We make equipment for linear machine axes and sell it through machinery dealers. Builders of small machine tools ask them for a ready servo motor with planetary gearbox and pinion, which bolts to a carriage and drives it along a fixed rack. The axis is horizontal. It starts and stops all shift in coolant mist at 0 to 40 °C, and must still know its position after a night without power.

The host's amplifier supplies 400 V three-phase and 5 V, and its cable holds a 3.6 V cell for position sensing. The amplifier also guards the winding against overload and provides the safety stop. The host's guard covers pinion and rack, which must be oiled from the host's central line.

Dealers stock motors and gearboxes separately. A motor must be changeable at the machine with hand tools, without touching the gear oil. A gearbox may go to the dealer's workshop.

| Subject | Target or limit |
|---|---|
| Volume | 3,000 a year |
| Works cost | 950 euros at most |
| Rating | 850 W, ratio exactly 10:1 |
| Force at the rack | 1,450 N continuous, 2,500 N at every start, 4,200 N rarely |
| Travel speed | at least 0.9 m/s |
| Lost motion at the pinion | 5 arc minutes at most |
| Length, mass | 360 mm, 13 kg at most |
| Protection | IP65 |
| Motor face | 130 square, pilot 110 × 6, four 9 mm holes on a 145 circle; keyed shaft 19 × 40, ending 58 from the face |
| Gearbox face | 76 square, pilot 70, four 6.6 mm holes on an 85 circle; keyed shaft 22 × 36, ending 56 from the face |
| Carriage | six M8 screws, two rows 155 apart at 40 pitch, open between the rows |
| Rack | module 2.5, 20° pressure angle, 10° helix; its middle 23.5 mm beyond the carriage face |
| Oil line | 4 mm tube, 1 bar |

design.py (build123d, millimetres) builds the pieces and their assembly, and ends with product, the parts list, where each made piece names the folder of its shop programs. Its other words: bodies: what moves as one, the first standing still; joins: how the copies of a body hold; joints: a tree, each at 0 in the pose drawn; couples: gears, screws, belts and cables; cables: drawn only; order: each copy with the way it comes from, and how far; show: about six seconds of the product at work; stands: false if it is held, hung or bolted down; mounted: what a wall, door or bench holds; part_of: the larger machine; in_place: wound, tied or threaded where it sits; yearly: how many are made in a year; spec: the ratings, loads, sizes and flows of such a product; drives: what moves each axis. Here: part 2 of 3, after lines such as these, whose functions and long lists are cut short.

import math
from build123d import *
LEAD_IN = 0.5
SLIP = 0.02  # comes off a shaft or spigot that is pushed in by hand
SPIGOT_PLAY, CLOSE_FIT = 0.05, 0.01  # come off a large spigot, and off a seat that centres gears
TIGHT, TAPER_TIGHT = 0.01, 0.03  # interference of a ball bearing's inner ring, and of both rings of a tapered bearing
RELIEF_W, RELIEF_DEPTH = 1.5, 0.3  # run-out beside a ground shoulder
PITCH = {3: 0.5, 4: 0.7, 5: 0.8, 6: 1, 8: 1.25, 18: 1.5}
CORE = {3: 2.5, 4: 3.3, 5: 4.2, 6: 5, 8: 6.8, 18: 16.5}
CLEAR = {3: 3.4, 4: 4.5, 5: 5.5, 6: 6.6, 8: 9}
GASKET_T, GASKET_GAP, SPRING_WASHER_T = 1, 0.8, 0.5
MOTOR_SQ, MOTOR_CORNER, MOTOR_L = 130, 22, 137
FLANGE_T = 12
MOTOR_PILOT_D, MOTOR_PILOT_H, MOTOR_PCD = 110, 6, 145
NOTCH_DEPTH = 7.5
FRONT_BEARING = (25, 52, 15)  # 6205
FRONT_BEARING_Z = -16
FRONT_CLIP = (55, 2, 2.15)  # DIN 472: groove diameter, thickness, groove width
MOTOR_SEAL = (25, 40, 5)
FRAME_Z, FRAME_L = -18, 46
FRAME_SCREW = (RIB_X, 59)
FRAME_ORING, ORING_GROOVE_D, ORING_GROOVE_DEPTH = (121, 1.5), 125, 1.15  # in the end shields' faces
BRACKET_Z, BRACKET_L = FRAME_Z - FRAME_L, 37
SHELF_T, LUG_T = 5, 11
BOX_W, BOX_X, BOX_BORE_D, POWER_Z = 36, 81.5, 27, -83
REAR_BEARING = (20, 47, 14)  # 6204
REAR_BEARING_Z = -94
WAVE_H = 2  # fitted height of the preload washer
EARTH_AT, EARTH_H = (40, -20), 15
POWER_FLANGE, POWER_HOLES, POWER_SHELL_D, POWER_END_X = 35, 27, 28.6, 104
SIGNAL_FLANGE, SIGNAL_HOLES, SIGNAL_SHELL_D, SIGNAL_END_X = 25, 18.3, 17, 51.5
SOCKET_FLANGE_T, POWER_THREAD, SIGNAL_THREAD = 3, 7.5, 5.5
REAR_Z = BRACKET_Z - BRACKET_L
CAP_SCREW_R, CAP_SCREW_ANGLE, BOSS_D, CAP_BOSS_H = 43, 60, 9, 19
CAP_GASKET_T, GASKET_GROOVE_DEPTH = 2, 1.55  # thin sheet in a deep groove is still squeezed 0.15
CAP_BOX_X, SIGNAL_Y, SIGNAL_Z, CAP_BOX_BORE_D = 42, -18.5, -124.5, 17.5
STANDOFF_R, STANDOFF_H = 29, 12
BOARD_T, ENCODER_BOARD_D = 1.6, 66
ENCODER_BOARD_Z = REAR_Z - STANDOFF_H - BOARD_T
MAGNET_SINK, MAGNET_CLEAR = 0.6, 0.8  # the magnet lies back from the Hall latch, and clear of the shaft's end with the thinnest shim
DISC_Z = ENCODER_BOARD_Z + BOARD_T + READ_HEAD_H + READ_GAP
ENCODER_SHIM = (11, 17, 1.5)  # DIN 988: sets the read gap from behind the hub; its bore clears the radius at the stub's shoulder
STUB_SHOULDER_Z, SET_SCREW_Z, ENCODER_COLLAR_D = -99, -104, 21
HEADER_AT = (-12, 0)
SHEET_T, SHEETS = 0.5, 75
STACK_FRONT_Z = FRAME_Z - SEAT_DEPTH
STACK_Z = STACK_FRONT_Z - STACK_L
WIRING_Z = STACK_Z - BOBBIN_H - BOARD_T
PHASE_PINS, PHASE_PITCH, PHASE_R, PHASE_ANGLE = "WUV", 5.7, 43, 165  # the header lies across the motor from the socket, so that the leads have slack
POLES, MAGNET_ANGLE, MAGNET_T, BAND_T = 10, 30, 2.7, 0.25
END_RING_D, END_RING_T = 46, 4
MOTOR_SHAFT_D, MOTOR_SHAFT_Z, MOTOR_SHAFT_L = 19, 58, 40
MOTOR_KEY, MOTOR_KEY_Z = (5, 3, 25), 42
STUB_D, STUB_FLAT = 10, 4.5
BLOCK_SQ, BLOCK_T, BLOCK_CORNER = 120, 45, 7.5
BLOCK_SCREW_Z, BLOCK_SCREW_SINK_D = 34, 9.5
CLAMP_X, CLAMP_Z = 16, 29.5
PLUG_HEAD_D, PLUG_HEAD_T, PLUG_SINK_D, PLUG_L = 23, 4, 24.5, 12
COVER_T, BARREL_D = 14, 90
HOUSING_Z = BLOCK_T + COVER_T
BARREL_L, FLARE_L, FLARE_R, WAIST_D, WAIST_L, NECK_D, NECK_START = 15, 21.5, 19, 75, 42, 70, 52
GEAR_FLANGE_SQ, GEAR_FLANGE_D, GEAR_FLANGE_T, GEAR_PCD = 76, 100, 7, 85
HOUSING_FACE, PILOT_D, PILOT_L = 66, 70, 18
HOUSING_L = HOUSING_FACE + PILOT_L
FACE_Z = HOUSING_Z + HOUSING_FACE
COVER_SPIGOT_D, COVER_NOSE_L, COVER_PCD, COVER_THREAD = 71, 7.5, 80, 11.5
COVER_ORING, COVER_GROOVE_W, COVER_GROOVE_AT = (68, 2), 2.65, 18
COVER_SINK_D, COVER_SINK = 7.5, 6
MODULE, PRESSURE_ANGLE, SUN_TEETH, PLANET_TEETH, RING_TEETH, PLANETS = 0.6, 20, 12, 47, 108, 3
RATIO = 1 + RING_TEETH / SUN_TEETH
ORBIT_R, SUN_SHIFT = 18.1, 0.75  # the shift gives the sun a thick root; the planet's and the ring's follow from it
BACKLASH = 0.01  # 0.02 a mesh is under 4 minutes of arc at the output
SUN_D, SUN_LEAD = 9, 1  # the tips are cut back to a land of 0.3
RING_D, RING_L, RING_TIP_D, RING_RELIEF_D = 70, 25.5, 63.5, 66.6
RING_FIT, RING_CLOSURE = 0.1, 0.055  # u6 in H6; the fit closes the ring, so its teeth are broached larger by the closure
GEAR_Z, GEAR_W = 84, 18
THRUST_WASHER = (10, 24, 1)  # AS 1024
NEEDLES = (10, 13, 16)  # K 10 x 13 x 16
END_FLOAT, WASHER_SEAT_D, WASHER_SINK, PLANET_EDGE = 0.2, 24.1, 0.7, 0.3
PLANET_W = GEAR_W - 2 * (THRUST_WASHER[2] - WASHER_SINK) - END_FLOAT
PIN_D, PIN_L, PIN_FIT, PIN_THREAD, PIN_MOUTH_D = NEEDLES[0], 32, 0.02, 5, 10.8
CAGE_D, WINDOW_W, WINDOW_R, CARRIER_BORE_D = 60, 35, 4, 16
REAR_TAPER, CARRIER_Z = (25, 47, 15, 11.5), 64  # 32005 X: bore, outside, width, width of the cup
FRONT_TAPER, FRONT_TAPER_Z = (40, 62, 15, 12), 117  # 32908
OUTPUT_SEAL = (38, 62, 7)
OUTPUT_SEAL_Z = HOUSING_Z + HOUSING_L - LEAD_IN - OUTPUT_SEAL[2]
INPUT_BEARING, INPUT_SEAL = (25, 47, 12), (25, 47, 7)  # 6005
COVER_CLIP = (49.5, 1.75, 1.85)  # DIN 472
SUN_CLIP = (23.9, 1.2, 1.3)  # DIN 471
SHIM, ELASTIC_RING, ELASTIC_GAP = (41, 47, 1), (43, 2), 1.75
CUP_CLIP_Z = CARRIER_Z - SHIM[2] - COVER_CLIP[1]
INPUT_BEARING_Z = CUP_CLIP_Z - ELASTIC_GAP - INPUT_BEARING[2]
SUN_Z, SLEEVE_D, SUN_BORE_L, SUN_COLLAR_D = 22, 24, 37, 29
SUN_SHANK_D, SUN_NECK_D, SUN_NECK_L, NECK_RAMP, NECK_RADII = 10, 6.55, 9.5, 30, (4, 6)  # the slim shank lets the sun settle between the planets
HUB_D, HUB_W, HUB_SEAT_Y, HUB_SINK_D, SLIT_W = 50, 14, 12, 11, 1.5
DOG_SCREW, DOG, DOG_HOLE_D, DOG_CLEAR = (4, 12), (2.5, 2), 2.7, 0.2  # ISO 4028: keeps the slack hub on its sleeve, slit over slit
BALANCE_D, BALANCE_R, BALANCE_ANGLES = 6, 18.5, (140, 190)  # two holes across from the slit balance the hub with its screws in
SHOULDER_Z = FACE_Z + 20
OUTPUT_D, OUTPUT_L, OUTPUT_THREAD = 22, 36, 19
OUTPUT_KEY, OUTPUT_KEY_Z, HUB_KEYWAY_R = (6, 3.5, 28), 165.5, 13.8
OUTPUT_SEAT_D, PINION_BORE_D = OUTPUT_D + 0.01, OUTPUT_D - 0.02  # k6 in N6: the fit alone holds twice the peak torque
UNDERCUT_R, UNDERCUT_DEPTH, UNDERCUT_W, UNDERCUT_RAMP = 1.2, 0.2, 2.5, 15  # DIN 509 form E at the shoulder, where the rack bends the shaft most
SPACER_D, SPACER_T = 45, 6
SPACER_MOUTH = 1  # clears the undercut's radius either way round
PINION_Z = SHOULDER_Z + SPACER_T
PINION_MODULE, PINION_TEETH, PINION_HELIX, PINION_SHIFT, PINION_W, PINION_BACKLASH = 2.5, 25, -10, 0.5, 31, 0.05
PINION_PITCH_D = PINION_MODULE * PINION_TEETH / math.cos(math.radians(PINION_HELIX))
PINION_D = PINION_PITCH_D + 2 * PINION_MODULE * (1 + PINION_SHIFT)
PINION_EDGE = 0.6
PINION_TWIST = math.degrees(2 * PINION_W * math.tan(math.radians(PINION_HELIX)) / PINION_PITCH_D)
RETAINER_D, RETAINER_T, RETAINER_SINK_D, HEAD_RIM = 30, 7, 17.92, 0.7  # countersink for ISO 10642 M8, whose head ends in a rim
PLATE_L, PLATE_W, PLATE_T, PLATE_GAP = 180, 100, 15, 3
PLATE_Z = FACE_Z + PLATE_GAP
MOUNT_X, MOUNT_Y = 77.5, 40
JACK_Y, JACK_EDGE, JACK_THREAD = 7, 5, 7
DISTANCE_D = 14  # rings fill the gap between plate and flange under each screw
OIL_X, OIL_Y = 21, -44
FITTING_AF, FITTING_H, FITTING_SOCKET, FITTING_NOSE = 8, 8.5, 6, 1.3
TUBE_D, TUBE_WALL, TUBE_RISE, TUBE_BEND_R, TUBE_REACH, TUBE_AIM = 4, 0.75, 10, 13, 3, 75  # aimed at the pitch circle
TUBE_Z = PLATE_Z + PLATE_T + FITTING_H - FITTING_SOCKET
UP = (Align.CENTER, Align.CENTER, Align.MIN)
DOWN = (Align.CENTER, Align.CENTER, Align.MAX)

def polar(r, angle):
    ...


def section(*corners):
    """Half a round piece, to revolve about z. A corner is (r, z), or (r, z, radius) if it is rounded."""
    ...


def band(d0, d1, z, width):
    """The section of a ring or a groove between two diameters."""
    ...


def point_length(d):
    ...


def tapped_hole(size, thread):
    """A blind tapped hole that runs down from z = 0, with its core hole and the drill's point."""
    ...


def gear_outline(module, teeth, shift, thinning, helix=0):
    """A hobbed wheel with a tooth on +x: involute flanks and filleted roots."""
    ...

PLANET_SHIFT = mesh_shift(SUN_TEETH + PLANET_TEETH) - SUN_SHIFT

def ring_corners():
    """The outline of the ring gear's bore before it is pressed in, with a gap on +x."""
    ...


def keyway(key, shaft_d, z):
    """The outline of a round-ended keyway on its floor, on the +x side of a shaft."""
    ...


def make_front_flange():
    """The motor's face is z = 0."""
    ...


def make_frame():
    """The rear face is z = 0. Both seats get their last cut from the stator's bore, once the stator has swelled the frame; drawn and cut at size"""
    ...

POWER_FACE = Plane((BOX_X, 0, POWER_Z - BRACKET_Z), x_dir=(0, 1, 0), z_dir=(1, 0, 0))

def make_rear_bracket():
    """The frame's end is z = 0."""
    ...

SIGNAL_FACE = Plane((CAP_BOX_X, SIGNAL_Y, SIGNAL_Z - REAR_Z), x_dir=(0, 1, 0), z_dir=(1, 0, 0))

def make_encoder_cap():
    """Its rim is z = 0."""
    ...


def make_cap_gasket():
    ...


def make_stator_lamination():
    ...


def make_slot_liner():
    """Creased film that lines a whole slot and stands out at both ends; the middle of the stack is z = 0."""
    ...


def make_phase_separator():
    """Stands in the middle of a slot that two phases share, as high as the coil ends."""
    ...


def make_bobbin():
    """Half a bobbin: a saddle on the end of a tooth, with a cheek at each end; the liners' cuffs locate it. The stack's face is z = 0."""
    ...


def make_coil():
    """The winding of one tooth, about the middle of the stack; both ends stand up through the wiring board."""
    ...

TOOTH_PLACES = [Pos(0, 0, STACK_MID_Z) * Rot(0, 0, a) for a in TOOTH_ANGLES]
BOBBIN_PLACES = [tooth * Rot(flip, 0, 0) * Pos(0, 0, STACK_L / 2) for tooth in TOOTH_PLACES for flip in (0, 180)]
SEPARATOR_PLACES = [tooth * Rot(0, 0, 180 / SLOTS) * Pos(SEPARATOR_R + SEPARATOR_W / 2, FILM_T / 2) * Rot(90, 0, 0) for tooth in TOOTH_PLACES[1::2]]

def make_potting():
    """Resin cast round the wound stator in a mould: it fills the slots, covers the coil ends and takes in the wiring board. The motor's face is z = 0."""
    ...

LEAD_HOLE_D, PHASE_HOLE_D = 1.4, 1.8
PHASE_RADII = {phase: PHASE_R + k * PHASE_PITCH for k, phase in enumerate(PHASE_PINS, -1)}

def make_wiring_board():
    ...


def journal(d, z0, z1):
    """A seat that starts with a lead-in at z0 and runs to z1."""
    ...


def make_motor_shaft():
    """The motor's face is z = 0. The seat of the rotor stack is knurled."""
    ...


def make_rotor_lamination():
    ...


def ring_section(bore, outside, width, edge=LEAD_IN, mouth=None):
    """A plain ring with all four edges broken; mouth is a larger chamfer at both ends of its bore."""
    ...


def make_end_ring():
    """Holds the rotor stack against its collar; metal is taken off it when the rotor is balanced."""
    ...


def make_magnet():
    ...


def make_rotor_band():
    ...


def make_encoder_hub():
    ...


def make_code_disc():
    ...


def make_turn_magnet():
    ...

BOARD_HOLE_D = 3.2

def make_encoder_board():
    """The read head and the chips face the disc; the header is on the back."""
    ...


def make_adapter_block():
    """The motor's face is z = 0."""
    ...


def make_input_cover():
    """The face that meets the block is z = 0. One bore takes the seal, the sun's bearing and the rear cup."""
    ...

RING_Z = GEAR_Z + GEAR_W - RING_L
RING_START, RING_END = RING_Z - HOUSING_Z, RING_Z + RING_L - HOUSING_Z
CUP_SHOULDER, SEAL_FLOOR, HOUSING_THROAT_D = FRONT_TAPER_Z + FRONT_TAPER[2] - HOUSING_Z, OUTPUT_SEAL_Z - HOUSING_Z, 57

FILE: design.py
HOUSING_BODY = [*journal(BARREL_D, 0, BARREL_L), (WAIST_D / 2, FLARE_L, FLARE_R), (WAIST_D / 2, WAIST_L), (NECK_D / 2, NECK_START),
                (NECK_D / 2, HOUSING_FACE - GEAR_FLANGE_T, 0.8), (GEAR_FLANGE_D / 2, HOUSING_FACE - GEAR_FLANGE_T)]
PILOT_FIT_D, CUP_SEAT_D = PILOT_D - 0.03, FRONT_TAPER[1] - TAPER_TIGHT
HOUSING_PILOT = [(PILOT_FIT_D / 2 - 1, HOUSING_L), (PILOT_FIT_D / 2, HOUSING_L - 1), (PILOT_FIT_D / 2, HOUSING_FACE, 0.8), (GEAR_FLANGE_D / 2, HOUSING_FACE)]
HOUSING_BORE = [(COVER_SPIGOT_D / 2 + 0.6, 0), (COVER_SPIGOT_D / 2, 1.6), (COVER_SPIGOT_D / 2, RING_START - 0.7), (RING_D / 2, RING_START), (RING_D / 2, RING_END),
                (RING_RELIEF_D / 2, RING_END), (RING_RELIEF_D / 2, RING_END + RELIEF_W), (FRONT_TAPER[1] / 2 + 0.25, RING_END + RELIEF_W),
                (FRONT_TAPER[1] / 2 + 0.25, CUP_SHOULDER - FRONT_TAPER[3] - 2), (CUP_SEAT_D / 2, CUP_SHOULDER - FRONT_TAPER[3] - 1),
                (CUP_SEAT_D / 2, CUP_SHOULDER), (HOUSING_THROAT_D / 2, CUP_SHOULDER)]
HOUSING_SEAL_BORE = [(OUTPUT_SEAL[1] / 2 + LEAD_IN, HOUSING_L), (OUTPUT_SEAL[1] / 2, HOUSING_L - LEAD_IN), (OUTPUT_SEAL[1] / 2, SEAL_FLOOR), (HOUSING_THROAT_D / 2, SEAL_FLOOR)]


def make_gear_housing():
    """The rear face is z = 0. The ring gear is pressed against a shoulder in the waist."""
    with BuildPart() as housing:
        revolve(section(*HOUSING_BODY, *HOUSING_PILOT[::-1], *HOUSING_SEAL_BORE, *HOUSING_BORE[::-1]), Axis.Z)
        revolve(band(RING_RELIEF_D, RING_D + 2 * RELIEF_DEPTH, RING_END - RELIEF_W, RELIEF_W), Axis.Z, mode=Mode.SUBTRACT)
        with BuildSketch(Plane.XY.offset(HOUSING_FACE - GEAR_FLANGE_T)):
            Circle(GEAR_FLANGE_D)
            Rectangle(GEAR_FLANGE_SQ, GEAR_FLANGE_SQ, mode=Mode.SUBTRACT)
        extrude(amount=GEAR_FLANGE_T, mode=Mode.SUBTRACT)
        with Locations((0, 0, HOUSING_FACE)), PolarLocations(GEAR_PCD / 2, 4, 45):
            Hole(CLEAR[6] / 2, GEAR_FLANGE_T)
        with PolarLocations(COVER_PCD / 2, 4, 45), Locations(Rot(180, 0, 0)):
            add(tapped_hole(5, COVER_THREAD), mode=Mode.SUBTRACT)
        with PolarLocations(COVER_PCD / 2, 4), Locations(Rot(180, 0, 0)):
            add(tapped_hole(4, COVER_THREAD - 2), mode=Mode.SUBTRACT)
    return housing.part


RING_OUTSIDE = journal(RING_D + RING_FIT, RING_L, 0)
RING_BORE = [(RING_RELIEF_D / 2 + PLANET_EDGE, 0), (RING_RELIEF_D / 2, PLANET_EDGE), (RING_RELIEF_D / 2, RING_L - GEAR_W - 1.2), (RING_TIP_D / 2, RING_L - GEAR_W + 0.4), (RING_TIP_D / 2, RING_L)]


def make_ring_gear():
    """The rear face is z = 0. One ground seat over teeth and skirt centres the ring and takes the torque."""
    with BuildPart() as ring:
        revolve(section(*RING_OUTSIDE, *RING_BORE), Axis.Z)
        with BuildSketch():
            Polygon(*ring_corners(), align=None)
        extrude(amount=RING_L, mode=Mode.SUBTRACT)
    return ring.part


CARRIER_L, CAGE_START, CAGE_END = SHOULDER_Z + OUTPUT_L - CARRIER_Z, REAR_TAPER[2], FRONT_TAPER_Z - CARRIER_Z
CARRIER_SHOULDER, UNDERCUT_RUN = SHOULDER_Z - CARRIER_Z, 1 / math.tan(math.radians(UNDERCUT_RAMP))
CARRIER_FRONT = [*journal(OUTPUT_SEAT_D, CARRIER_L, CARRIER_SHOULDER)[:-1], (OUTPUT_SEAT_D / 2, CARRIER_SHOULDER, UNDERCUT_R),
                 *journal(OUTPUT_SEAL[0], CARRIER_SHOULDER, CAGE_END + FRONT_TAPER[2] + 1),
                 *journal(FRONT_TAPER[0] + TAPER_TIGHT, CAGE_END + FRONT_TAPER[2] + 1, CAGE_END), *journal(CAGE_D, CAGE_END, CAGE_START + LEAD_IN)]
CARRIER_REAR = [*journal(REAR_TAPER[0] + TAPER_TIGHT, 0, CAGE_START), *journal(CAGE_D, CAGE_START, CAGE_END - LEAD_IN)]
CARRIER_RELIEFS = [(REAR_TAPER[0], CAGE_START - RELIEF_W), (FRONT_TAPER[0], CAGE_END)]
CARRIER_UNDERCUT = [*[(OUTPUT_D / 2 + rise, CARRIER_SHOULDER + UNDERCUT_W + rise * UNDERCUT_RUN) for rise in (LEAD_IN, -UNDERCUT_DEPTH)],
                    (OUTPUT_D / 2 - UNDERCUT_DEPTH, CARRIER_SHOULDER, UNDERCUT_R), (OUTPUT_D / 2 + 2 * UNDERCUT_R, CARRIER_SHOULDER)]
CARRIER_BORE_L, WINDOW_MID, WINDOW_FLOOR = GEAR_Z + GEAR_W + 2 - CARRIER_Z, GEAR_Z + GEAR_W / 2 - CARRIER_Z, 2
PIN_HOLE_L = PIN_L + 0.2
WINDOW_LEAD = [(CAGE_D / 2 + rise, WINDOW_MID + side * (GEAR_W / 2 + LEAD_IN + rise)) for side, rise in ((-1, 0.3), (-1, -1), (1, -1), (1, 0.3))]


def make_carrier():
    """Planet carrier and output shaft in one piece; its rear end is z = 0."""
    with BuildPart() as carrier:
        revolve(section((0, 0), *CARRIER_REAR, *CARRIER_FRONT[-3::-1], (0, CARRIER_L)), Axis.Z)
        for d, z in CARRIER_RELIEFS:
            revolve(band(d - 2 * RELIEF_DEPTH, d + 1, z, RELIEF_W), Axis.Z, mode=Mode.SUBTRACT)
        revolve(section(*CARRIER_UNDERCUT), Axis.Z, mode=Mode.SUBTRACT)
        revolve(section((0, 0), (CARRIER_BORE_D / 2, 0), (CARRIER_BORE_D / 2, CARRIER_BORE_L), (0, CARRIER_BORE_L + point_length(CARRIER_BORE_D))), Axis.Z, mode=Mode.SUBTRACT)
        revolve(section(*WINDOW_LEAD), Axis.Z, mode=Mode.SUBTRACT)  # a band whose flanks lead the planets into their windows
        for k in range(PLANETS):
            with BuildSketch(Plane.YZ.rotated((0, 0, k * 360 / PLANETS)).offset(WINDOW_FLOOR)):
                with Locations((0, WINDOW_MID)):
                    RectangleRounded(WINDOW_W, GEAR_W, WINDOW_R)
            extrude(amount=CAGE_D / 2, mode=Mode.SUBTRACT)
        with Locations((0, 0, CAGE_START)), PolarLocations(ORBIT_R, PLANETS):
            Cylinder((PIN_D - PIN_FIT) / 2, PIN_HOLE_L, align=UP, mode=Mode.SUBTRACT)
            Cone(PIN_MOUTH_D / 2, 0, point_length(PIN_MOUTH_D), align=UP, mode=Mode.SUBTRACT)
        extrude(keyway(OUTPUT_KEY, OUTPUT_D, OUTPUT_KEY_Z - CARRIER_Z), OUTPUT_KEY[1], mode=Mode.SUBTRACT)
        with Locations((0, 0, CARRIER_L)):
            add(tapped_hole(8, OUTPUT_THREAD), mode=Mode.SUBTRACT)
    return carrier.part


PLANET_D, PLANET_Z = MODULE * (PLANET_TEETH + 2 + 2 * PLANET_SHIFT), GEAR_Z + (GEAR_W - PLANET_W) / 2
PLANET_SIDE = [(WASHER_SEAT_D / 2, 0), (WASHER_SEAT_D / 2, WASHER_SINK), (NEEDLES[1] / 2 + PLANET_EDGE, WASHER_SINK), (NEEDLES[1] / 2, WASHER_SINK + PLANET_EDGE)]


def tooth_gaps(tip_d, *wheel):
    """What the hob takes out of a blank."""
    with BuildSketch() as gaps:
        Circle(tip_d / 2 + 1)
        add(gear_outline(*wheel), mode=Mode.SUBTRACT)
    return gaps.sketch


def make_planet():
    """A recess in each face holds a thrust washer, so that planet, needles and washers go into the carrier as one."""
    side = [(PLANET_D / 2, PLANET_EDGE), (PLANET_D / 2 - PLANET_EDGE, 0), *PLANET_SIDE]
    with BuildPart() as planet:
        extrude(gear_outline(MODULE, PLANET_TEETH, PLANET_SHIFT, BACKLASH), PLANET_W)
        revolve(section((PLANET_D / 2 + 1, PLANET_EDGE + 1), *side[1:], *[(r, PLANET_W - z) for r, z in side[:0:-1]], (PLANET_D / 2 + 1, PLANET_W - PLANET_EDGE - 1)), Axis.Z, mode=Mode.INTERSECT)
    return planet.part


def make_planet_pin():
    """The bore vents the blind hole; the thread at z = 0 takes a puller."""
    with BuildPart() as pin:
        Cylinder(PIN_D / 2, PIN_L, align=UP)
        chamfer(pin.edges().filter_by(GeomType.CIRCLE), LEAD_IN)
        Hole(CORE[5] / 2)
        Cylinder(5 / 2, PIN_THREAD, align=UP, mode=Mode.SUBTRACT)
    return pin.part


SUN_L, SUN_TEETH_START, SUN_BORE_D = PLANET_Z + PLANET_W + SUN_LEAD - SUN_Z, GEAR_Z - SUN_Z, MOTOR_SHAFT_D + CLOSE_FIT
SLEEVE_L, SUN_COLLAR, SUN_COLLAR_END = CLAMP_Z + HUB_W / 2 - SUN_Z, INPUT_BEARING_Z + INPUT_BEARING[2] - SUN_Z, CARRIER_Z - 1 - SUN_Z
SUN_REAR = [*journal(SLEEVE_D - SLIP, 0, SLEEVE_L), ((INPUT_BEARING[0] + TIGHT) / 2, SLEEVE_L + 1), ((INPUT_BEARING[0] + TIGHT) / 2, SUN_COLLAR),
            *journal(SUN_COLLAR_D, SUN_COLLAR, SUN_COLLAR_END)]
RAMP_RUN = 1 / math.tan(math.radians(NECK_RAMP))
NECK_FRONT = SUN_TEETH_START - (SUN_D - SUN_NECK_D) / 2 * RAMP_RUN
NECK_REAR = NECK_FRONT - SUN_NECK_L
SUN_FRONT = [(SUN_D / 2 - SUN_LEAD, SUN_L), (SUN_D / 2, SUN_L - SUN_LEAD), (SUN_D / 2, SUN_TEETH_START), (SUN_NECK_D / 2, NECK_FRONT, NECK_RADII[0]),
             (SUN_NECK_D / 2, NECK_REAR, NECK_RADII[1]), (SUN_SHANK_D / 2, NECK_REAR - (SUN_SHANK_D - SUN_NECK_D) / 2 * RAMP_RUN), (SUN_SHANK_D / 2, SUN_COLLAR_END, 2)]
HOB_START = NECK_FRONT - NECK_RADII[0] * math.tan(math.radians(NECK_RAMP / 2))
SUN_CLIP_GROOVE = INPUT_BEARING_Z - SUN_CLIP[2] - SUN_Z


def make_sun_shaft():
    """The sun on a hollow shaft, whose slit end (z = 0) takes the motor shaft. The teeth fade out on a radius into a neck as thick as their root."""
    bore = SUN_BORE_D / 2
    with BuildPart() as sun:
        revolve(section((bore + LEAD_IN, 0), *SUN_REAR, *SUN_FRONT[::-1], (0, SUN_L), (0, SUN_BORE_L + point_length(MOTOR_SHAFT_D)), (bore, SUN_BORE_L), (bore, LEAD_IN)), Axis.Z)
        extrude(tooth_gaps(SUN_D, MODULE, SUN_TEETH, SUN_SHIFT, BACKLASH).moved(Pos(0, 0, HOB_START)), SUN_L - HOB_START, mode=Mode.SUBTRACT)
        revolve(band(SUN_CLIP[0], SUN_COLLAR_D, SUN_CLIP_GROOVE, SUN_CLIP[2]), Axis.Z, mode=Mode.SUBTRACT)
        revolve(band(INPUT_BEARING[0] - 2 * RELIEF_DEPTH, INPUT_BEARING[0] + 1, SUN_COLLAR - RELIEF_W, RELIEF_W), Axis.Z, mode=Mode.SUBTRACT)
        revolve(band(MOTOR_SHAFT_D - 1, MOTOR_SHAFT_D + 2 * RELIEF_DEPTH, SUN_BORE_L - RELIEF_W, RELIEF_W), Axis.Z, mode=Mode.SUBTRACT)
        Box(SUN_COLLAR_D, SLIT_W, SLEEVE_L - 1, align=UP, mode=Mode.SUBTRACT)
        with Locations(Pos(0, 0, CLAMP_Z - SUN_Z) * Rot(90, 0, 0)):
            Cylinder(DOG_HOLE_D / 2, SLEEVE_D, align=UP, mode=Mode.SUBTRACT)
    return sun.part


def make_clamp_hub():
    """A slit collar; its screw and the dog-point screw lie along y."""
    with BuildPart() as hub:
        revolve(ring_section(SLEEVE_D, HUB_D, HUB_W), Axis.Z)
        with Locations((HUB_D / 2, 0, 0)):
            Box(HUB_D, SLIT_W, HUB_W, align=UP, mode=Mode.SUBTRACT)
        with Locations(Pos(CLAMP_X, 0, HUB_W / 2) * Rot(90, 0, 0)):
            Cylinder(6 / 2, HUB_D, align=DOWN, mode=Mode.SUBTRACT)
            Cylinder(CLEAR[6] / 2, HUB_D, align=UP, mode=Mode.SUBTRACT)
        with Locations(Pos(0, 0, HUB_W / 2) * Rot(90, 0, 0)):
            Cylinder(DOG_SCREW[0] / 2, HUB_D, align=UP, mode=Mode.SUBTRACT)
        with BuildSketch(Plane.XZ.offset(HUB_SEAT_Y)):  # the head's seat is open to the outside
            with Locations((CLAMP_X + HUB_SINK_D / 2, HUB_W / 2)):
                SlotCenterToCenter(HUB_SINK_D, HUB_SINK_D)
        extrude(amount=HUB_D / 2, mode=Mode.SUBTRACT)
        with Locations(*[polar(BALANCE_R, a) for a in BALANCE_ANGLES]):
            Hole(BALANCE_D / 2)
    return hub.part


# ---- Output end
def make_pinion():
    """Left-hand helical pinion; the keyway is on +x."""
    with BuildPart() as pinion:
        teeth = gear_outline(PINION_MODULE, PINION_TEETH, PINION_SHIFT, PINION_BACKLASH, PINION_HELIX).face().rotate(Axis.Z, -PINION_TWIST)
        add(Solid.extrude_linear_with_rotation(teeth, (0, 0, 0), (0, 0, PINION_W), PINION_TWIST))
        bore, tip = PINION_BORE_D / 2, PINION_D / 2
        revolve(section((0, 0), (bore + LEAD_IN, 0), (bore, LEAD_IN), (bore, PINION_W - LEAD_IN), (bore + LEAD_IN, PINION_W), (0, PINION_W)), Axis.Z, mode=Mode.SUBTRACT)
        for z, way in ((0, 1), (PINION_W, -1)):  # the tips are chamfered at both ends
            revolve(section((tip - PINION_EDGE - 1, z - way), (tip + 1, z - way), (tip + 1, z + way * (PINION_EDGE + 1))), Axis.Z, mode=Mode.SUBTRACT)
        with Locations((HUB_KEYWAY_R / 2, 0)):
            Box(HUB_KEYWAY_R, OUTPUT_KEY[0], PINION_W, align=UP, mode=Mode.SUBTRACT)
    return pinion.part


SPACER_BORE_D = OUTPUT_D + 0.1


def make_pinion_spacer():
    with BuildPart() as spacer:
        revolve(ring_section(SPACER_BORE_D, SPACER_D, SPACER_T, mouth=SPACER_MOUTH), Axis.Z)
    return spacer.part


RETAINER_BORE = [(RETAINER_SINK_D / 2, RETAINER_T), (CLEAR[8] / 2, RETAINER_T - (RETAINER_SINK_D - CLEAR[8]) / 2), (CLEAR[8] / 2, 0)]


def make_retaining_cap():
    with BuildPart() as cap:
        revolve(section(*journal(RETAINER_D, 0, RETAINER_T - LEAD_IN), (RETAINER_D / 2 - LEAD_IN, RETAINER_T), *RETAINER_BORE), Axis.Z)
    return cap.part


MOUNT_HOLES = [(x, y) for x in (-MOUNT_X, MOUNT_X) for y in (-MOUNT_Y, 0, MOUNT_Y)]
PLATE_M6_HOLES = [polar(GEAR_PCD / 2, 45 + 90 * k) for k in range(4)] + [(-OIL_X, OIL_Y), (OIL_X, OIL_Y)]
JACK_HOLES = [(-PLATE_L / 2, JACK_Y, JACK_EDGE), (PLATE_L / 2, JACK_Y, PLATE_T - JACK_EDGE)]


def make_mounting_plate():
    """The side toward the gearbox is z = 0. The oil line fits either of two holes."""
    with BuildPart() as plate:
        Box(PLATE_L, PLATE_W, PLATE_T, align=UP)
        chamfer(plate.edges().filter_by(Plane.XY), 0.3)
        bore = PILOT_D / 2
        revolve(section((0, 0), (bore + LEAD_IN, 0), (bore, LEAD_IN), (bore, PLATE_T - LEAD_IN), (bore + LEAD_IN, PLATE_T), (0, PLATE_T)), Axis.Z, mode=Mode.SUBTRACT)
        for size, holes in ((8, MOUNT_HOLES), (6, PLATE_M6_HOLES)):
            with Locations(*[(x, y, PLATE_T) for x, y in holes]):
                CounterSinkHole(size / 2, size / 2 + size / 8, counter_sink_angle=90)
        with Locations(*[Pos(*hole) * Rot(0, math.copysign(90, hole[0]), 0) for hole in JACK_HOLES]):
            add(tapped_hole(5, JACK_THREAD), mode=Mode.SUBTRACT)
    return plate.part


def make_distance_ring():
    with BuildPart() as ring:
        revolve(ring_section(CLEAR[6], DISTANCE_D, PLATE_GAP, 0.3), Axis.Z)
    return ring.part


def make_oil_tube():
    """Rises from its fitting along z and bends toward +x."""
    with BuildPart() as tube:
        with BuildLine(Plane.XZ):
            FilletPolyline((0, 0), (0, TUBE_RISE + TUBE_BEND_R), (TUBE_BEND_R + TUBE_REACH, TUBE_RISE + TUBE_BEND_R), radius=TUBE_BEND_R)
        with BuildSketch():
            Circle(TUBE_D / 2)
            Circle(TUBE_D / 2 - TUBE_WALL, mode=Mode.SUBTRACT)
        sweep()
    return tube.part

# ---- Bought parts
def make_cap_screw(size, length):
    head, key = {3: (5.5, 2.5), 4: (7, 3), 5: (8.5, 4), 6: (10, 5), 8: (13, 6)}[size]
    tip = min(0.12 * size, 0.6)
    with BuildPart() as screw:
        revolve(section((0, -length), (size / 2 - tip, -length), (size / 2, tip - length), (size / 2, 0), (head / 2, 0), (head / 2, 0.9 * size), (0.45 * head, size), (0, size)), Axis.Z)
        with BuildSketch(Plane.XY.offset(size)):
            RegularPolygon(key / 2, 6, major_radius=False)
        extrude(amount=-0.55 * size, mode=Mode.SUBTRACT)
    return screw.part


def make_hex_screw(size, length, flats, high):
    """For a spanner from the side, where the gear housing's barrel keeps a key out."""
    with BuildPart() as screw:
        with BuildSketch():
            RegularPolygon(flats / 2, 6, major_radius=False, rotation=30)
        extrude(amount=high)
        revolve(section((0, 0), (flats, 0), (flats, high - 3), (0.47 * flats, high), (0, high)), Axis.Z, mode=Mode.INTERSECT)
        revolve(section((0, -length), *journal(size, -length, 0), (0, 0)), Axis.Z)
    return screw.part


def make_countersunk_screw(size, length):
    with BuildPart() as screw:
        revolve(section((0, -length), (0.4 * size, -length), (size / 2, 0.1 * size - length), (size / 2, (size - RETAINER_SINK_D) / 2),
                        (RETAINER_SINK_D / 2 - HEAD_RIM, -HEAD_RIM), (RETAINER_SINK_D / 2 - HEAD_RIM, 0), (0, 0)), Axis.Z)
        with BuildSketch():
            RegularPolygon(5 / 2, 6, major_radius=False)
        extrude(amount=-3.5, mode=Mode.SUBTRACT)
    return screw.part


def make_pan_screw(size, length):
    head, high = {3: (5.6, 2.4), 4: (8, 3.1)}[size]
    with BuildPart() as screw:
        revolve(section((0, -length), (0.38 * size, -length), (size / 2, 0.12 * size - length), (size / 2, 0), (head / 2, 0), (head / 2, high, 0.55 * high), (0, high)), Axis.Z)
        with BuildSketch(Plane.XY.offset(high)):
            Rectangle(size, 0.22 * size)
            Rectangle(0.22 * size, size)
        extrude(amount=-0.6 * high, mode=Mode.SUBTRACT)
    return screw.part


def make_set_screw(size, length):
    with BuildPart() as screw:
        revolve(section((0, -length), (0.38 * size, -length), (size / 2, 0.12 * size - length), (size / 2, 0), (0, 0)), Axis.Z)
        with BuildSketch():
            RegularPolygon(size / 4, 6, major_radius=False)
        extrude(amount=-size / 2, mode=Mode.SUBTRACT)
    return screw.part


def make_dog_screw():
    size, length = DOG_SCREW
    with BuildPart() as screw:
        add(make_set_screw(size, length - DOG[1]))
        with Locations((0, 0, -length)):
            Cylinder(DOG[0] / 2, DOG[1], align=UP)
    return screw.part


def race_d(bearing):
    return bearing[0] + 0.32 * (bearing[1] - bearing[0])


def ball_track(bearing, play):
    with BuildSketch(Plane.XZ) as ball:
        with Locations(((bearing[0] + bearing[1]) / 4, bearing[2] / 2)):
            Circle(0.13 * (bearing[1] - bearing[0]) + play)
    return ball.sketch


def make_inner_ring(bearing):
    with BuildPart() as ring:
        revolve(ring_section(bearing[0], race_d(bearing), bearing[2], 0.3), Axis.Z)
        revolve(ball_track(bearing, 0.02), Axis.Z, mode=Mode.SUBTRACT)
    return ring.part


def make_outer_ring(bearing):
    """With the balls and both seals."""
    with BuildPart() as ring:
        revolve(ring_section(race_d(bearing) + 0.1, bearing[1], bearing[2], 0.3), Axis.Z)
        revolve(ball_track(bearing, 0), Axis.Z)
    return ring.part


def cup_track(bearing, z):
    """Radius of a tapered bearing's outer track; z = 0 is the cone's back face."""
    return bearing[1] / 2 - 1.2 - (z - bearing[2] + bearing[3]) * math.tan(math.radians(13))


def make_cone(bearing):
    """Inner ring of a tapered roller bearing, with its rollers as one band"""
    bore, width = bearing[0] / 2, bearing[2]
    with BuildPart() as cone:
        revolve(section((bore + 0.6, 0), (bore + 5.5, 0), (bore + 5.5, 2.6), (cup_track(bearing, 3.6) - 0.02, 3.6), (cup_track(bearing, width - 1) - 0.02, width - 1),
                        (bore + 3, width - 1.8), (bore + 3, width), (bore + 0.6, width), (bore, width - 0.6), (bore, 0.6)), Axis.Z)
    return cone.part


def make_cup(bearing):
    outside, width, start = bearing[1] / 2, bearing[2], bearing[2] - bearing[3]
    with BuildPart() as cup:
        revolve(section((cup_track(bearing, start), start), (outside, start), (outside, width - 0.6), (outside - 0.6, width), (cup_track(bearing, width), width)), Axis.Z)
    return cup.part


def make_needle_cage():
    """The needles as one band between the cage's two rims"""
    bore, outside, width = NEEDLES[0] / 2 + 0.01, NEEDLES[1] / 2, NEEDLES[2] - 0.3
    with BuildPart() as cage:
        revolve(section((bore + 0.2, 0), (outside - 0.2, 0), (outside - 0.2, 1), (outside, 1), (outside, width - 1), (outside - 0.2, width - 1), (outside - 0.2, width),
                        (bore + 0.2, width), (bore + 0.2, width - 1), (bore, width - 1), (bore, 1), (bore + 0.2, 1)), Axis.Z)
    return cage.part


def make_washer(washer):
    with BuildPart() as ring:
        revolve(band(washer[0] + 0.05, washer[1] - 0.1, 0, washer[2]), Axis.Z)
    return ring.part


def make_spring_washer(bore, outside):
    """As it lies, pressed flat."""
    with BuildPart() as ring:
        revolve(band(bore, outside, 0, SPRING_WASHER_T), Axis.Z)
    return ring.part


def make_lip_seal(seal):
    """Its back is z = 0; the lip points to the oil and is drawn 0.2 into the shaft."""
    shaft, outside, width = seal[0] / 2, seal[1] / 2, seal[2]
    with BuildPart() as ring:
        revolve(section((shaft + 0.6, 0), (outside - 0.4, 0), (outside, 0.4), (outside, width - 0.8), (outside - 0.5, width), (outside - 1.8, width), (outside - 1.8, 1.6),
                        (shaft + 2.2, 1.6), (shaft + 2.2, width - 1), (shaft + 0.6, width - 1), (shaft - 0.2, width - 2), (shaft + 0.6, width - 3.5)), Axis.Z)
    return ring.part


def make_o_ring(bore, cord):
    with BuildPart() as ring:
        Torus((bore + cord) / 2, cord / 2)
    return ring.part


def make_circlip(clip, width):
    """As it sits in its groove; a negative width goes inward, for a bore."""
    groove, thick, way = clip[0] / 2, clip[1], math.copysign(1, width)
    with BuildPart() as ring:
        with BuildSketch():
            Circle(max(groove, groove + width))
            Circle(min(groove, groove + width), mode=Mode.SUBTRACT)
            eyes = [polar(groove + way * 3, a * 220 / groove) for a in (-1, 1)]
            with Locations(*eyes):
                Circle(2.2)
                Circle(1, mode=Mode.SUBTRACT)
            with Locations((groove, 0)):
                Rectangle(12, 2.5, mode=Mode.SUBTRACT)
        extrude(amount=thick)
    return ring.part


def make_wave_washer():
    """Four waves. It is 3.8 high when free, and is drawn 0.2 higher than its room."""
    thick = 0.46
    rise = WAVE_H + 0.2 - thick
    with BuildPart() as washer:
        rims = [Edge.make_spline([(*polar(r, a), rise / 2 * (1 + math.cos(math.radians(4 * a)))) for a in range(0, 360, 9)], periodic=True) for r in (19.85, 23.4)]
        add(Solid.extrude(Face.make_surface_from_curves(*rims), (0, 0, thick)))
    return washer.part


def make_key(key, height):
    """Lies on the floor of its keyway, which is x = 0."""
    with BuildPart() as bar:
        extrude(keyway((key[0], 0, key[2] - 0.1), 0, 0), height)
    return bar.part


def make_access_plug():
    with BuildPart() as plug:
        revolve(section((0, -PLUG_L), *journal(18, -PLUG_L, 0), (PLUG_HEAD_D / 2, 0), (PLUG_HEAD_D / 2, PLUG_HEAD_T - LEAD_IN), (PLUG_HEAD_D / 2 - LEAD_IN, PLUG_HEAD_T), (0, PLUG_HEAD_T)), Axis.Z)
        with BuildSketch(Plane.XY.offset(PLUG_HEAD_T)):
            RegularPolygon(8 / 2, 6, major_radius=False, rotation=30)
        extrude(amount=-7.5, mode=Mode.SUBTRACT)
    return plug.part


def make_tube_fitting():
    with BuildPart() as fitting:
        with BuildSketch():
            RegularPolygon(FITTING_AF / 2, 6, major_radius=False)
        extrude(amount=FITTING_H)
        nose, top = FITTING_AF / 2 - 0.3, FITTING_H - FITTING_NOSE
        revolve(section((0, 0), (nose, 0), (nose + 1.5, 1), (nose + 1.5, top - 0.8), (nose, top), (nose, FITTING_H, 0.4), (0, FITTING_H)), Axis.Z, mode=Mode.INTERSECT)
        Cylinder(6 / 2, 6, align=DOWN)
        with Locations((0, 0, FITTING_H)):
            CounterBoreHole(TUBE_D / 2 - TUBE_WALL, TUBE_D / 2, FITTING_SOCKET)
    return fitting.part


def flange_outline(size, holes, bore=0):
    with BuildSketch() as outline:
        RectangleRounded(size, size, 2.5)
        with GridLocations(holes, holes, 2, 2):
            Circle(BOARD_HOLE_D / 2, mode=Mode.SUBTRACT)
        if bore:
            Circle(bore / 2, mode=Mode.SUBTRACT)
    return outline.sketch


def make_socket_gasket(size, holes, bore):
    with BuildPart() as gasket:
        extrude(flange_outline(size, holes, bore), GASKET_T)
    return gasket.part


POWER_PINS, POWER_TAIL = [polar(5, 45 - 90 * k) for k in range(4)], 13  # insert 18-10: A to D clockwise, with the key between D and A
SIGNAL_PINS, SIGNAL_TAIL = [polar(4, 22.5 + 45 * k) for k in range(8)] + [(-1.3, 0), (1.3, 0)], 7


def make_power_socket():
    """The back of the flange is z = 0; the shell has a 1 1/8 inch thread and a key."""
    end, shell = POWER_END_X - BOX_X - GASKET_GAP, POWER_SHELL_D / 2
    crests = [(shell - 0.7 * (k % 2), end - 0.7 * (k + 1)) for k in range(21)]
    with BuildPart() as socket:
        extrude(flange_outline(POWER_FLANGE, POWER_HOLES), SOCKET_FLANGE_T)
        revolve(section((0, 4 - POWER_TAIL), (12.5, 4 - POWER_TAIL), (12.5, 1), (shell, 1), *crests[::-1], (shell - 0.7, end), (12, end), (12, 6), (0, 6)), Axis.Z)
        with Locations((0, 11.5, 6)):
            Box(3, 2, end - 8, align=UP)
        with Locations(*[(x, y, -POWER_TAIL) for x, y in POWER_PINS]):
            Cylinder(1.2, POWER_TAIL + end - 4, align=UP)
    return socket.part


def make_encoder_socket():
    end, shell = SIGNAL_END_X - CAP_BOX_X - GASKET_GAP, SIGNAL_SHELL_D / 2
    with BuildPart() as socket:
        extrude(flange_outline(SIGNAL_FLANGE, SIGNAL_HOLES), SOCKET_FLANGE_T)
        revolve(section((0, 2 - SIGNAL_TAIL), (7.5, 2 - SIGNAL_TAIL), (7.5, 1), (shell, 1), (shell, end - 5), (shell - 0.8, end - 4.5), (shell - 0.8, end - 3), (shell, end - 2.5),
                        (shell, end - 0.4), (shell - 0.4, end), (6.8, end), (6.8, 4), (0, 4)), Axis.Z)
        with Locations((0, 6.5, 4)):
            Box(1.5, 1.5, end - 5, align=UP)
        with Locations(*[(x, y, -SIGNAL_TAIL) for x, y in SIGNAL_PINS]):
            Cylinder(0.5, SIGNAL_TAIL + end - 3, align=UP)
    return socket.part


def make_standoff():
    with BuildPart() as standoff:
        with BuildSketch():
            RegularPolygon(5.5 / 2, 6, major_radius=False)
        extrude(amount=STANDOFF_H)
        Cylinder(3 / 2, 6, align=DOWN)
        with Locations((0, 0, STANDOFF_H)):
            Cylinder(3 / 2, 7, align=DOWN, mode=Mode.SUBTRACT)
    return standoff.part


LUG_SHEET, LUG_L = 0.8, 11


def make_earth_lug():
    with BuildPart() as lug:
        with BuildSketch():
            Circle(4)
            with Locations((0, LUG_L / 2)):
                Rectangle(3.4, LUG_L)
            Circle(4.3 / 2, mode=Mode.SUBTRACT)
        extrude(amount=LUG_SHEET)
        with Locations(Pos(0, LUG_L, 1.6) * Rot(90, 0, 0)):
            Cylinder(1.5, 4.5, align=UP)
    return lug.part


HEADER, PLUG, HEADER_PITCH = (13.25, 4.25, 4.2), (10.5, 2.8, 5.7), 1.25


def make_header():
    with BuildPart() as header:
        Box(*HEADER, align=UP)
        with Locations((0, 0, 1)):
            Box(PLUG[0] + 0.1, PLUG[1] + 0.1, HEADER[2], align=UP, mode=Mode.SUBTRACT)
    return header.part


def make_header_plug():
    with BuildPart() as plug:
        Box(*PLUG, align=UP)
    return plug.part


PHASE_HEADER, PHASE_PLUG, PHASE_BACK, PHASE_WALL = (18.2, 15, 8), (16.4, 17, 6.2), 5.5, 0.8
PHASE_PLUG_END = PHASE_HEADER[1] - PHASE_BACK + 9


def make_phase_header():
    """Lies on the board at z = 0 with its pins on the x axis; its mouth looks along +y and has a keyway."""
    width, depth, high = PHASE_HEADER
    with BuildPart() as header:
        with Locations((0, depth / 2 - PHASE_BACK)):
            Box(*PHASE_HEADER, align=UP)
        with Locations((0, PHASE_PLUG_END - PHASE_PLUG[1] / 2, high / 2)):
            Box(width - 2 * PHASE_WALL, PHASE_PLUG[1], high - 2 * PHASE_WALL, mode=Mode.SUBTRACT)
            with Locations((PHASE_PITCH, 0, PHASE_WALL)):
                Box(1.7, PHASE_PLUG[1], high - 2 * PHASE_WALL, mode=Mode.SUBTRACT)
        with GridLocations(PHASE_PITCH, 0, len(PHASE_PINS), 1):
            Cylinder((PHASE_HOLE_D - 0.3) / 2, BOARD_T, align=DOWN)
    return header.part


def make_phase_plug():
    """As it sits in its header."""
    with BuildPart() as plug:
        with Locations((0, PHASE_PLUG_END - PHASE_PLUG[1] / 2, PHASE_HEADER[2] / 2)):
            Box(*PHASE_PLUG)
            with Locations((PHASE_PITCH, 0, PHASE_WALL)):
                Box(1.5, *PHASE_PLUG[1:])
    return plug.part


# ---- Places: the unit lies along y with the pinion toward -y, on a side of the motor flange
UNIT = Location((0, 0, MOTOR_SQ / 2), (90, 0, 0))
FLIP = Rot(180, 0, 0)


def at(z, x=0, y=0, turn=0):
    """The place at station z; x and y are turned about the axis with it."""
    return UNIT * Rot(0, 0, turn) * Pos(x, y, z)


def spot(x, y, z):
    return list(at(z, x, y).position)


def way(x, y, z):
    return [x, -z, y]


QUARTERS, THIRDS = (0, 90, 180, 270), [CAP_SCREW_ANGLE + 120 * k for k in range(3)]
PLANET_ANGLES = [k * 360 / PLANETS for k in range(PLANETS)]
PHASE_SEAT = at(WIRING_Z, PHASE_R, turn=PHASE_ANGLE) * FLIP
POWER_SEAT, SIGNAL_SEAT = at(BRACKET_Z) * POWER_FACE.location, at(REAR_Z) * SIGNAL_FACE.location
SOCKETS = [(POWER_SEAT, POWER_HOLES), (SIGNAL_SEAT, SIGNAL_HOLES)]
GASKET_LIFT = (GASKET_GAP - GASKET_T) / 2
SOCKET_TOP = GASKET_GAP + SOCKET_FLANGE_T
SOCKET_SCREW_H = SOCKET_TOP + SPRING_WASHER_T
EARTH_Z, PIN_Z, RETAINER_Z = REAR_Z + EARTH_H, CARRIER_Z + CAGE_START + PIN_HOLE_L - PIN_L, PINION_Z + PINION_W

if __name__ == "__main__":
    stator_lamination, rotor_lamination, bobbin, coil, magnet = make_stator_lamination(), make_rotor_lamination(), make_bobbin(), make_coil(), make_magnet()
    planet, planet_pin, needle_cage, thrust_washer = make_planet(), make_planet_pin(), make_needle_cage(), make_washer(THRUST_WASHER)
    frame_screw, socket_screw, frame_o_ring = make_cap_screw(6, 25), make_pan_screw(3, 10), make_o_ring(*FRAME_ORING)
    cover_clip, tube_fitting, distance_ring, standoff = make_circlip(COVER_CLIP, -4.4), make_tube_fitting(), make_distance_ring(), make_standoff()
    socket_washer, slot_liner, phase_separator = make_spring_washer(3.2, 7), make_slot_liner(), make_phase_separator()
    assembly = Compound(children=[
        at(HOUSING_Z) * make_gear_housing(),  # Gear housing-1
        at(RING_Z) * make_ring_gear(),  # Ring gear-1
        at(CARRIER_Z) * make_carrier(),  # Planet carrier-1
        *[at(PLANET_Z, ORBIT_R, turn=a) * planet for a in PLANET_ANGLES],  # Planet
        *[at(GEAR_Z + THRUST_WASHER[2] + 0.15, ORBIT_R, turn=a) * needle_cage for a in PLANET_ANGLES],  # Needle cage
        *[at(z, ORBIT_R, turn=a) * thrust_washer for a in PLANET_ANGLES for z in (GEAR_Z, GEAR_Z + GEAR_W - THRUST_WASHER[2])],  # Thrust washer
        *[at(PIN_Z, ORBIT_R, turn=a) * planet_pin for a in PLANET_ANGLES],  # Planet pin
        at(FRONT_TAPER_Z) * make_cone(FRONT_TAPER),  # Front bearing cone-1
        at(FRONT_TAPER_Z) * make_cup(FRONT_TAPER),  # Front bearing cup-1
        at(CARRIER_Z + CAGE_START) * FLIP * make_cone(REAR_TAPER),  # Rear bearing cone-1
        at(CARRIER_Z + CAGE_START) * FLIP * make_cup(REAR_TAPER),  # Rear bearing cup-1
        at(OUTPUT_SEAL_Z + OUTPUT_SEAL[2]) * FLIP * make_lip_seal(OUTPUT_SEAL),  # Output seal-1
        at(BLOCK_T) * make_input_cover(),  # Input cover-1
        at(BLOCK_T + COVER_GROOVE_AT + COVER_GROOVE_W / 2) * make_o_ring(*COVER_ORING),  # Cover O-ring-1
        at(CARRIER_Z - SHIM[2]) * make_washer(SHIM),  # Preload shim-1
        *[at(z) * cover_clip for z in (CUP_CLIP_Z, INPUT_BEARING_Z - COVER_CLIP[1])],  # Cover circlip
        at(CUP_CLIP_Z - ELASTIC_GAP / 2) * make_o_ring(*ELASTIC_RING),  # Elastic ring-1
        at(SUN_Z) * make_sun_shaft(),  # Sun shaft-1
        at(INPUT_BEARING_Z) * make_inner_ring(INPUT_BEARING),  # Input bearing inner ring-1
        at(INPUT_BEARING_Z) * make_outer_ring(INPUT_BEARING),  # Input bearing outer ring-1
        at(INPUT_BEARING_Z - SUN_CLIP[1]) * make_circlip(SUN_CLIP, 3),  # Sun circlip-1
        at(BLOCK_T - COVER_NOSE_L + LEAD_IN) * make_lip_seal(INPUT_SEAL),  # Input seal-1
        *[at(BLOCK_T + COVER_SINK, COVER_PCD / 2, turn=a) * FLIP * make_cap_screw(4, 16) for a in QUARTERS],  # Cover screw
        at(CLAMP_Z - HUB_W / 2) * make_clamp_hub(),  # Clamp hub-1
        at(CLAMP_Z, CLAMP_X, -HUB_SEAT_Y) * Rot(90, 0, 0) * make_cap_screw(6, 25),  # Clamp screw-1
        at(CLAMP_Z, 0, DOG[1] - DOG_SCREW[1] - DOG_CLEAR - SLEEVE_D / 2) * Rot(90, 0, 0) * make_dog_screw(),  # Dog screw-1
        at(0) * make_adapter_block(),  # Adapter block-1
        *[at(BLOCK_SCREW_Z, COVER_PCD / 2, turn=a + 45) * FLIP * make_cap_screw(5, 35) for a in QUARTERS],  # Block screw
        at(CLAMP_Z, CLAMP_X, PLUG_HEAD_T - BLOCK_SQ / 2) * Rot(90, 0, 0) * make_access_plug(),  # Access plug-1
        at(0) * make_front_flange(),  # Front flange-1
        at(BRACKET_Z) * make_frame(),  # Motor frame-1
        at(BRACKET_Z) * make_rear_bracket(),  # Rear bracket-1
        *[at(z) * frame_o_ring for z in (FRAME_Z + ORING_GROOVE_DEPTH / 2, BRACKET_Z - ORING_GROOVE_DEPTH / 2)],  # Frame O-ring
        *[at(-NOTCH_DEPTH, *FRAME_SCREW, a) * frame_screw for a in QUARTERS],  # Frame screw
        *[at(BRACKET_Z - LUG_T, *FRAME_SCREW, a) * FLIP * frame_screw for a in QUARTERS],  # Frame screw
        *[at(-FLANGE_T, MOTOR_PCD / 2, turn=a + 45) * FLIP * make_cap_screw(8, 30) for a in QUARTERS],  # Motor screw
        *[at(STACK_FRONT_Z - (k + 1) * SHEET_T) * stator_lamination for k in range(SHEETS)],  # Stator lamination
        *[UNIT * place * slot_liner for place in TOOTH_PLACES],  # Slot liner
        *[UNIT * place * bobbin for place in BOBBIN_PLACES],  # Bobbin
        *[UNIT * place * coil for place in TOOTH_PLACES],  # Stator coil
        *[UNIT * place * phase_separator for place in SEPARATOR_PLACES],  # Phase separator
        at(WIRING_Z) * make_wiring_board(),  # Wiring board-1
        at(0) * make_potting(),  # Stator potting-1
        PHASE_SEAT * make_phase_header(),  # Phase header-1
        PHASE_SEAT * make_phase_plug(),  # Phase plug-1
        at(0) * make_motor_shaft(),  # Motor shaft-1
        *[at(STACK_FRONT_Z - (k + 1) * SHEET_T) * rotor_lamination for k in range(SHEETS)],  # Rotor lamination
        at(STACK_Z - END_RING_T) * make_end_ring(),  # Rotor end ring-1
        *[at(STACK_Z, turn=k * 360 / POLES) * magnet for k in range(POLES)],  # Rotor magnet
        at(STACK_Z) * make_rotor_band(),  # Rotor band-1
        at(MOTOR_KEY_Z, MOTOR_SHAFT_D / 2 - MOTOR_KEY[1]) * make_key(MOTOR_KEY, 2.6),  # Half key-1
        at(FRONT_BEARING_Z) * make_inner_ring(FRONT_BEARING),  # Drive end bearing inner ring-1
        at(FRONT_BEARING_Z) * make_outer_ring(FRONT_BEARING),  # Drive end bearing outer ring-1
        at(FRONT_BEARING_Z - FRONT_CLIP[1]) * make_circlip(FRONT_CLIP, -4.7),  # Flange circlip-1
        at(MOTOR_PILOT_H - MOTOR_SEAL[2] - LEAD_IN) * make_lip_seal(MOTOR_SEAL),  # Motor seal-1
        at(REAR_BEARING_Z) * make_inner_ring(REAR_BEARING),  # Encoder end bearing inner ring-1
        at(REAR_BEARING_Z) * make_outer_ring(REAR_BEARING),  # Encoder end bearing outer ring-1
        at(REAR_BEARING_Z - WAVE_H) * make_wave_washer(),  # Wave washer-1
        at(EARTH_Z, *EARTH_AT) * make_earth_lug(),  # Earth lug-1
        at(EARTH_Z + LUG_SHEET, *EARTH_AT) * make_spring_washer(4.3, 9),  # Earth washer-1
        at(EARTH_Z + LUG_SHEET + SPRING_WASHER_T, *EARTH_AT) * make_pan_screw(4, 8),  # Earth screw-1
        POWER_SEAT * Pos(0, 0, GASKET_LIFT) * make_socket_gasket(POWER_FLANGE, POWER_HOLES, BOX_BORE_D),  # Power socket gasket-1
        POWER_SEAT * Pos(0, 0, GASKET_GAP) * make_power_socket(),  # Power socket-1
        *[POWER_SEAT * Pos(0, 0, SOCKET_SCREW_H) * hole * socket_screw for hole in GridLocations(POWER_HOLES, POWER_HOLES, 2, 2)],  # Power socket screw
        at(STUB_SHOULDER_Z - ENCODER_SHIM[2]) * make_washer(ENCODER_SHIM),  # Encoder shim-1
        at(DISC_Z) * make_encoder_hub(),  # Encoder hub-1
        at(DISC_Z) * make_code_disc(),  # Code disc-1
        at(DISC_Z + MAGNET_SINK) * make_turn_magnet(),  # Turn magnet-1
        at(SET_SCREW_Z, STUB_FLAT + 5) * Rot(0, 90, 0) * make_set_screw(3, 5),  # Hub set screw-1
        *[at(REAR_Z, STANDOFF_R, turn=a) * FLIP * standoff for a in THIRDS],  # Standoff
        at(ENCODER_BOARD_Z) * make_encoder_board(),  # Encoder board-1
        at(ENCODER_BOARD_Z, *HEADER_AT) * Rot(180, 0, 90) * make_header(),  # Encoder header-1
        at(ENCODER_BOARD_Z - 1, *HEADER_AT) * Rot(180, 0, 90) * make_header_plug(),  # Encoder plug-1
        *[at(ENCODER_BOARD_Z, STANDOFF_R, turn=a) * FLIP * make_pan_screw(3, 6) for a in THIRDS],  # Board screw
        at(REAR_Z + (GASKET_GROOVE_DEPTH - CAP_GASKET_T) / 2) * make_cap_gasket(),  # Cap gasket-1
        at(REAR_Z) * make_encoder_cap(),  # Encoder cap-1
        *[at(REAR_Z - CAP_BOSS_H, CAP_SCREW_R, turn=a) * FLIP * make_cap_screw(3, 25) for a in THIRDS],  # Cap screw
        SIGNAL_SEAT * Pos(0, 0, GASKET_LIFT) * make_socket_gasket(SIGNAL_FLANGE, SIGNAL_HOLES, CAP_BOX_BORE_D),  # Encoder socket gasket-1
        SIGNAL_SEAT * Pos(0, 0, GASKET_GAP) * make_encoder_socket(),  # Encoder socket-1
        *[SIGNAL_SEAT * Pos(0, 0, SOCKET_SCREW_H) * hole * make_pan_screw(3, 8) for hole in GridLocations(SIGNAL_HOLES, SIGNAL_HOLES, 2, 2)],  # Encoder socket screw
        *[seat * Pos(0, 0, SOCKET_TOP) * hole * socket_washer for seat, pitch in SOCKETS for hole in GridLocations(pitch, pitch, 2, 2)],  # Socket washer
        at(PLATE_Z) * make_mounting_plate(),  # Mounting plate-1
        *[at(FACE_Z, GEAR_PCD / 2, turn=a + 45) * distance_ring for a in QUARTERS],  # Distance ring
        *[at(FACE_Z - GEAR_FLANGE_T, GEAR_PCD / 2, turn=a + 45) * FLIP * make_hex_screw(6, 20, 10, 4) for a in QUARTERS],  # Plate screw
        at(SHOULDER_Z) * make_pinion_spacer(),  # Pinion spacer-1
        at(OUTPUT_KEY_Z, OUTPUT_D / 2 - OUTPUT_KEY[1]) * make_key(OUTPUT_KEY, OUTPUT_KEY[0]),  # Output key-1
        at(PINION_Z) * make_pinion(),  # Pinion-1
        at(RETAINER_Z) * make_retaining_cap(),  # Retaining cap-1
        at(RETAINER_Z + RETAINER_T) * make_countersunk_screw(8, 25),  # Pinion screw-1
        *[place * tube_fitting for place in (at(PLATE_Z + PLATE_T, OIL_X, OIL_Y), at(PLATE_Z, OIL_X, OIL_Y) * FLIP)],  # Tube fitting
        at(TUBE_Z, OIL_X, OIL_Y) * Rot(0, 0, TUBE_AIM) * make_oil_tube(),  # Oil tube-1
    ])


# ---- The product
def copies(name, last, first=1):
    return [f"{name}-{k}" for k in range(first, last + 1)]


def made(folder, material, finish):
    return {"folder": folder, "material": material, "finish": finish}


def bought(name, material, finish, grams, **more):
    return {"bought": name, "material": material, "finish": finish, "grams": grams, **more}


def thread(d, start, end, male=True):
    return {"male": male, "d": d, "pitch": PITCH[d], "from": [0, 0, start], "to": [0, 0, end]}


def put(names, source=None, travel=40):
    names = [names] if isinstance(names, str) else names
    return {"put": names, "from": source, "travel": travel} if source else {"put": names}


def group(name, *steps):
    return {"group": name, "steps": list(steps)}


def outward(angle):
    return way(*polar(1, angle), 0)


def lead(d, finish, *points):
    """A cable of the fixed body through points of (x, y, station, direction)."""
    return {"d": d, "finish": finish, "through": [["housing", spot(x, y, z), way(*heading)] for x, y, z, heading in points]}


def round_about(r, angle, z, sense):
    """A point of a lead that runs round the axis."""
    return (*polar(r, angle), z, (*polar(1, angle + 90 * sense), 0))


def phase_lead(colour, phase, *way_there):
    """From its pin of the power socket half round the bearing hub to the plug, so that the plug is reached with the bracket drawn back."""
    r, level = PHASE_RADII[phase], WIRING_Z - PHASE_HEADER[2] / 2
    end = Vector(r, -PHASE_PLUG_END, level).rotate(Axis.Z, PHASE_ANGLE)
    return lead(2, f"{colour} plastic", CUPS[phase], *way_there, *[round_about(r + 3, angle, POWER_Z + 2, 1) for angle in (55, 90)],
                (*end, (*polar(1, PHASE_ANGLE + 90), 0)))


def signal_lead(colour, pin, cavity):
    """From a pin of the encoder socket once round the cap, so that the cap can be lifted to reach the plug."""
    (y, z), end_y = SIGNAL_PINS[pin], HEADER_AT[1] + HEADER_PITCH * (cavity - 4.5)
    r, level = 24 - y / 2, SIGNAL_Z - 2.5 + z / 2
    return lead(0.9, f"{colour} plastic", (CAP_BOX_X + GASKET_GAP - SIGNAL_TAIL, SIGNAL_Y + y, SIGNAL_Z + z, (-1, 0, 0)), (24, SIGNAL_Y + y, SIGNAL_Z + z, (-1, 0, 0)),
                *[round_about(r, angle, level, -1) for angle in (270, 180, 90)], (r - 10, 10, level, (0, -1, 0)),
                (HEADER_AT[0] + 8, end_y, SIGNAL_Z - 3, (-1, 0, 0)), (HEADER_AT[0], end_y, ENCODER_BOARD_Z - 1 - PLUG[2], (0, 0, 1)))


SIGNAL_CORES = [("blue", 3, 1), ("white", 4, 2), ("green", 7, 3), ("brown", 2, 4), ("black", 5, 5), ("red", 1, 7), ("orange", 0, 8)]  # serial pair, shield, 0 V twice, 5 V, cell
FRONT, REAR, SIDE, BELOW = way(0, 0, 1), way(0, 0, -1), way(1, 0, 0), way(0, -1, 0)
BLACK, STEEL, DARK = "#161618 paint", "steel", "blackened steel"
MOTOR_RATED, MOTOR_PEAK, MOTOR_RPM, EFFICIENCY = 5.39, 13.8, 3000, 0.97
CUP_X = BOX_X + GASKET_GAP - POWER_TAIL
CUPS = {name: (CUP_X, y, POWER_Z + z, (-1, 0, 0)) for name, (y, z) in zip(("U", "V", "W", "earth"), POWER_PINS)}
TUBE_MOUTH = tuple(Vector(OIL_X, OIL_Y, TUBE_Z + TUBE_RISE + TUBE_BEND_R) + Vector(polar(TUBE_BEND_R + TUBE_REACH - 1, TUBE_AIM)))
RACK_FORCE = round(2000 * MOTOR_PEAK * RATIO * EFFICIENCY / PINION_PITCH_D, -2)

product = {
    "name": "Rack-and-pinion servo drive, 850 W, 10:1",
    "yearly": 3000,
    "pieces": {
        "Gear housing": {**made("gear_housing", "steel C45", "#2b2088 paint"), "inside": STEEL},
        "Ring gear": made("ring_gear", "alloy steel 42CrMo4", STEEL),
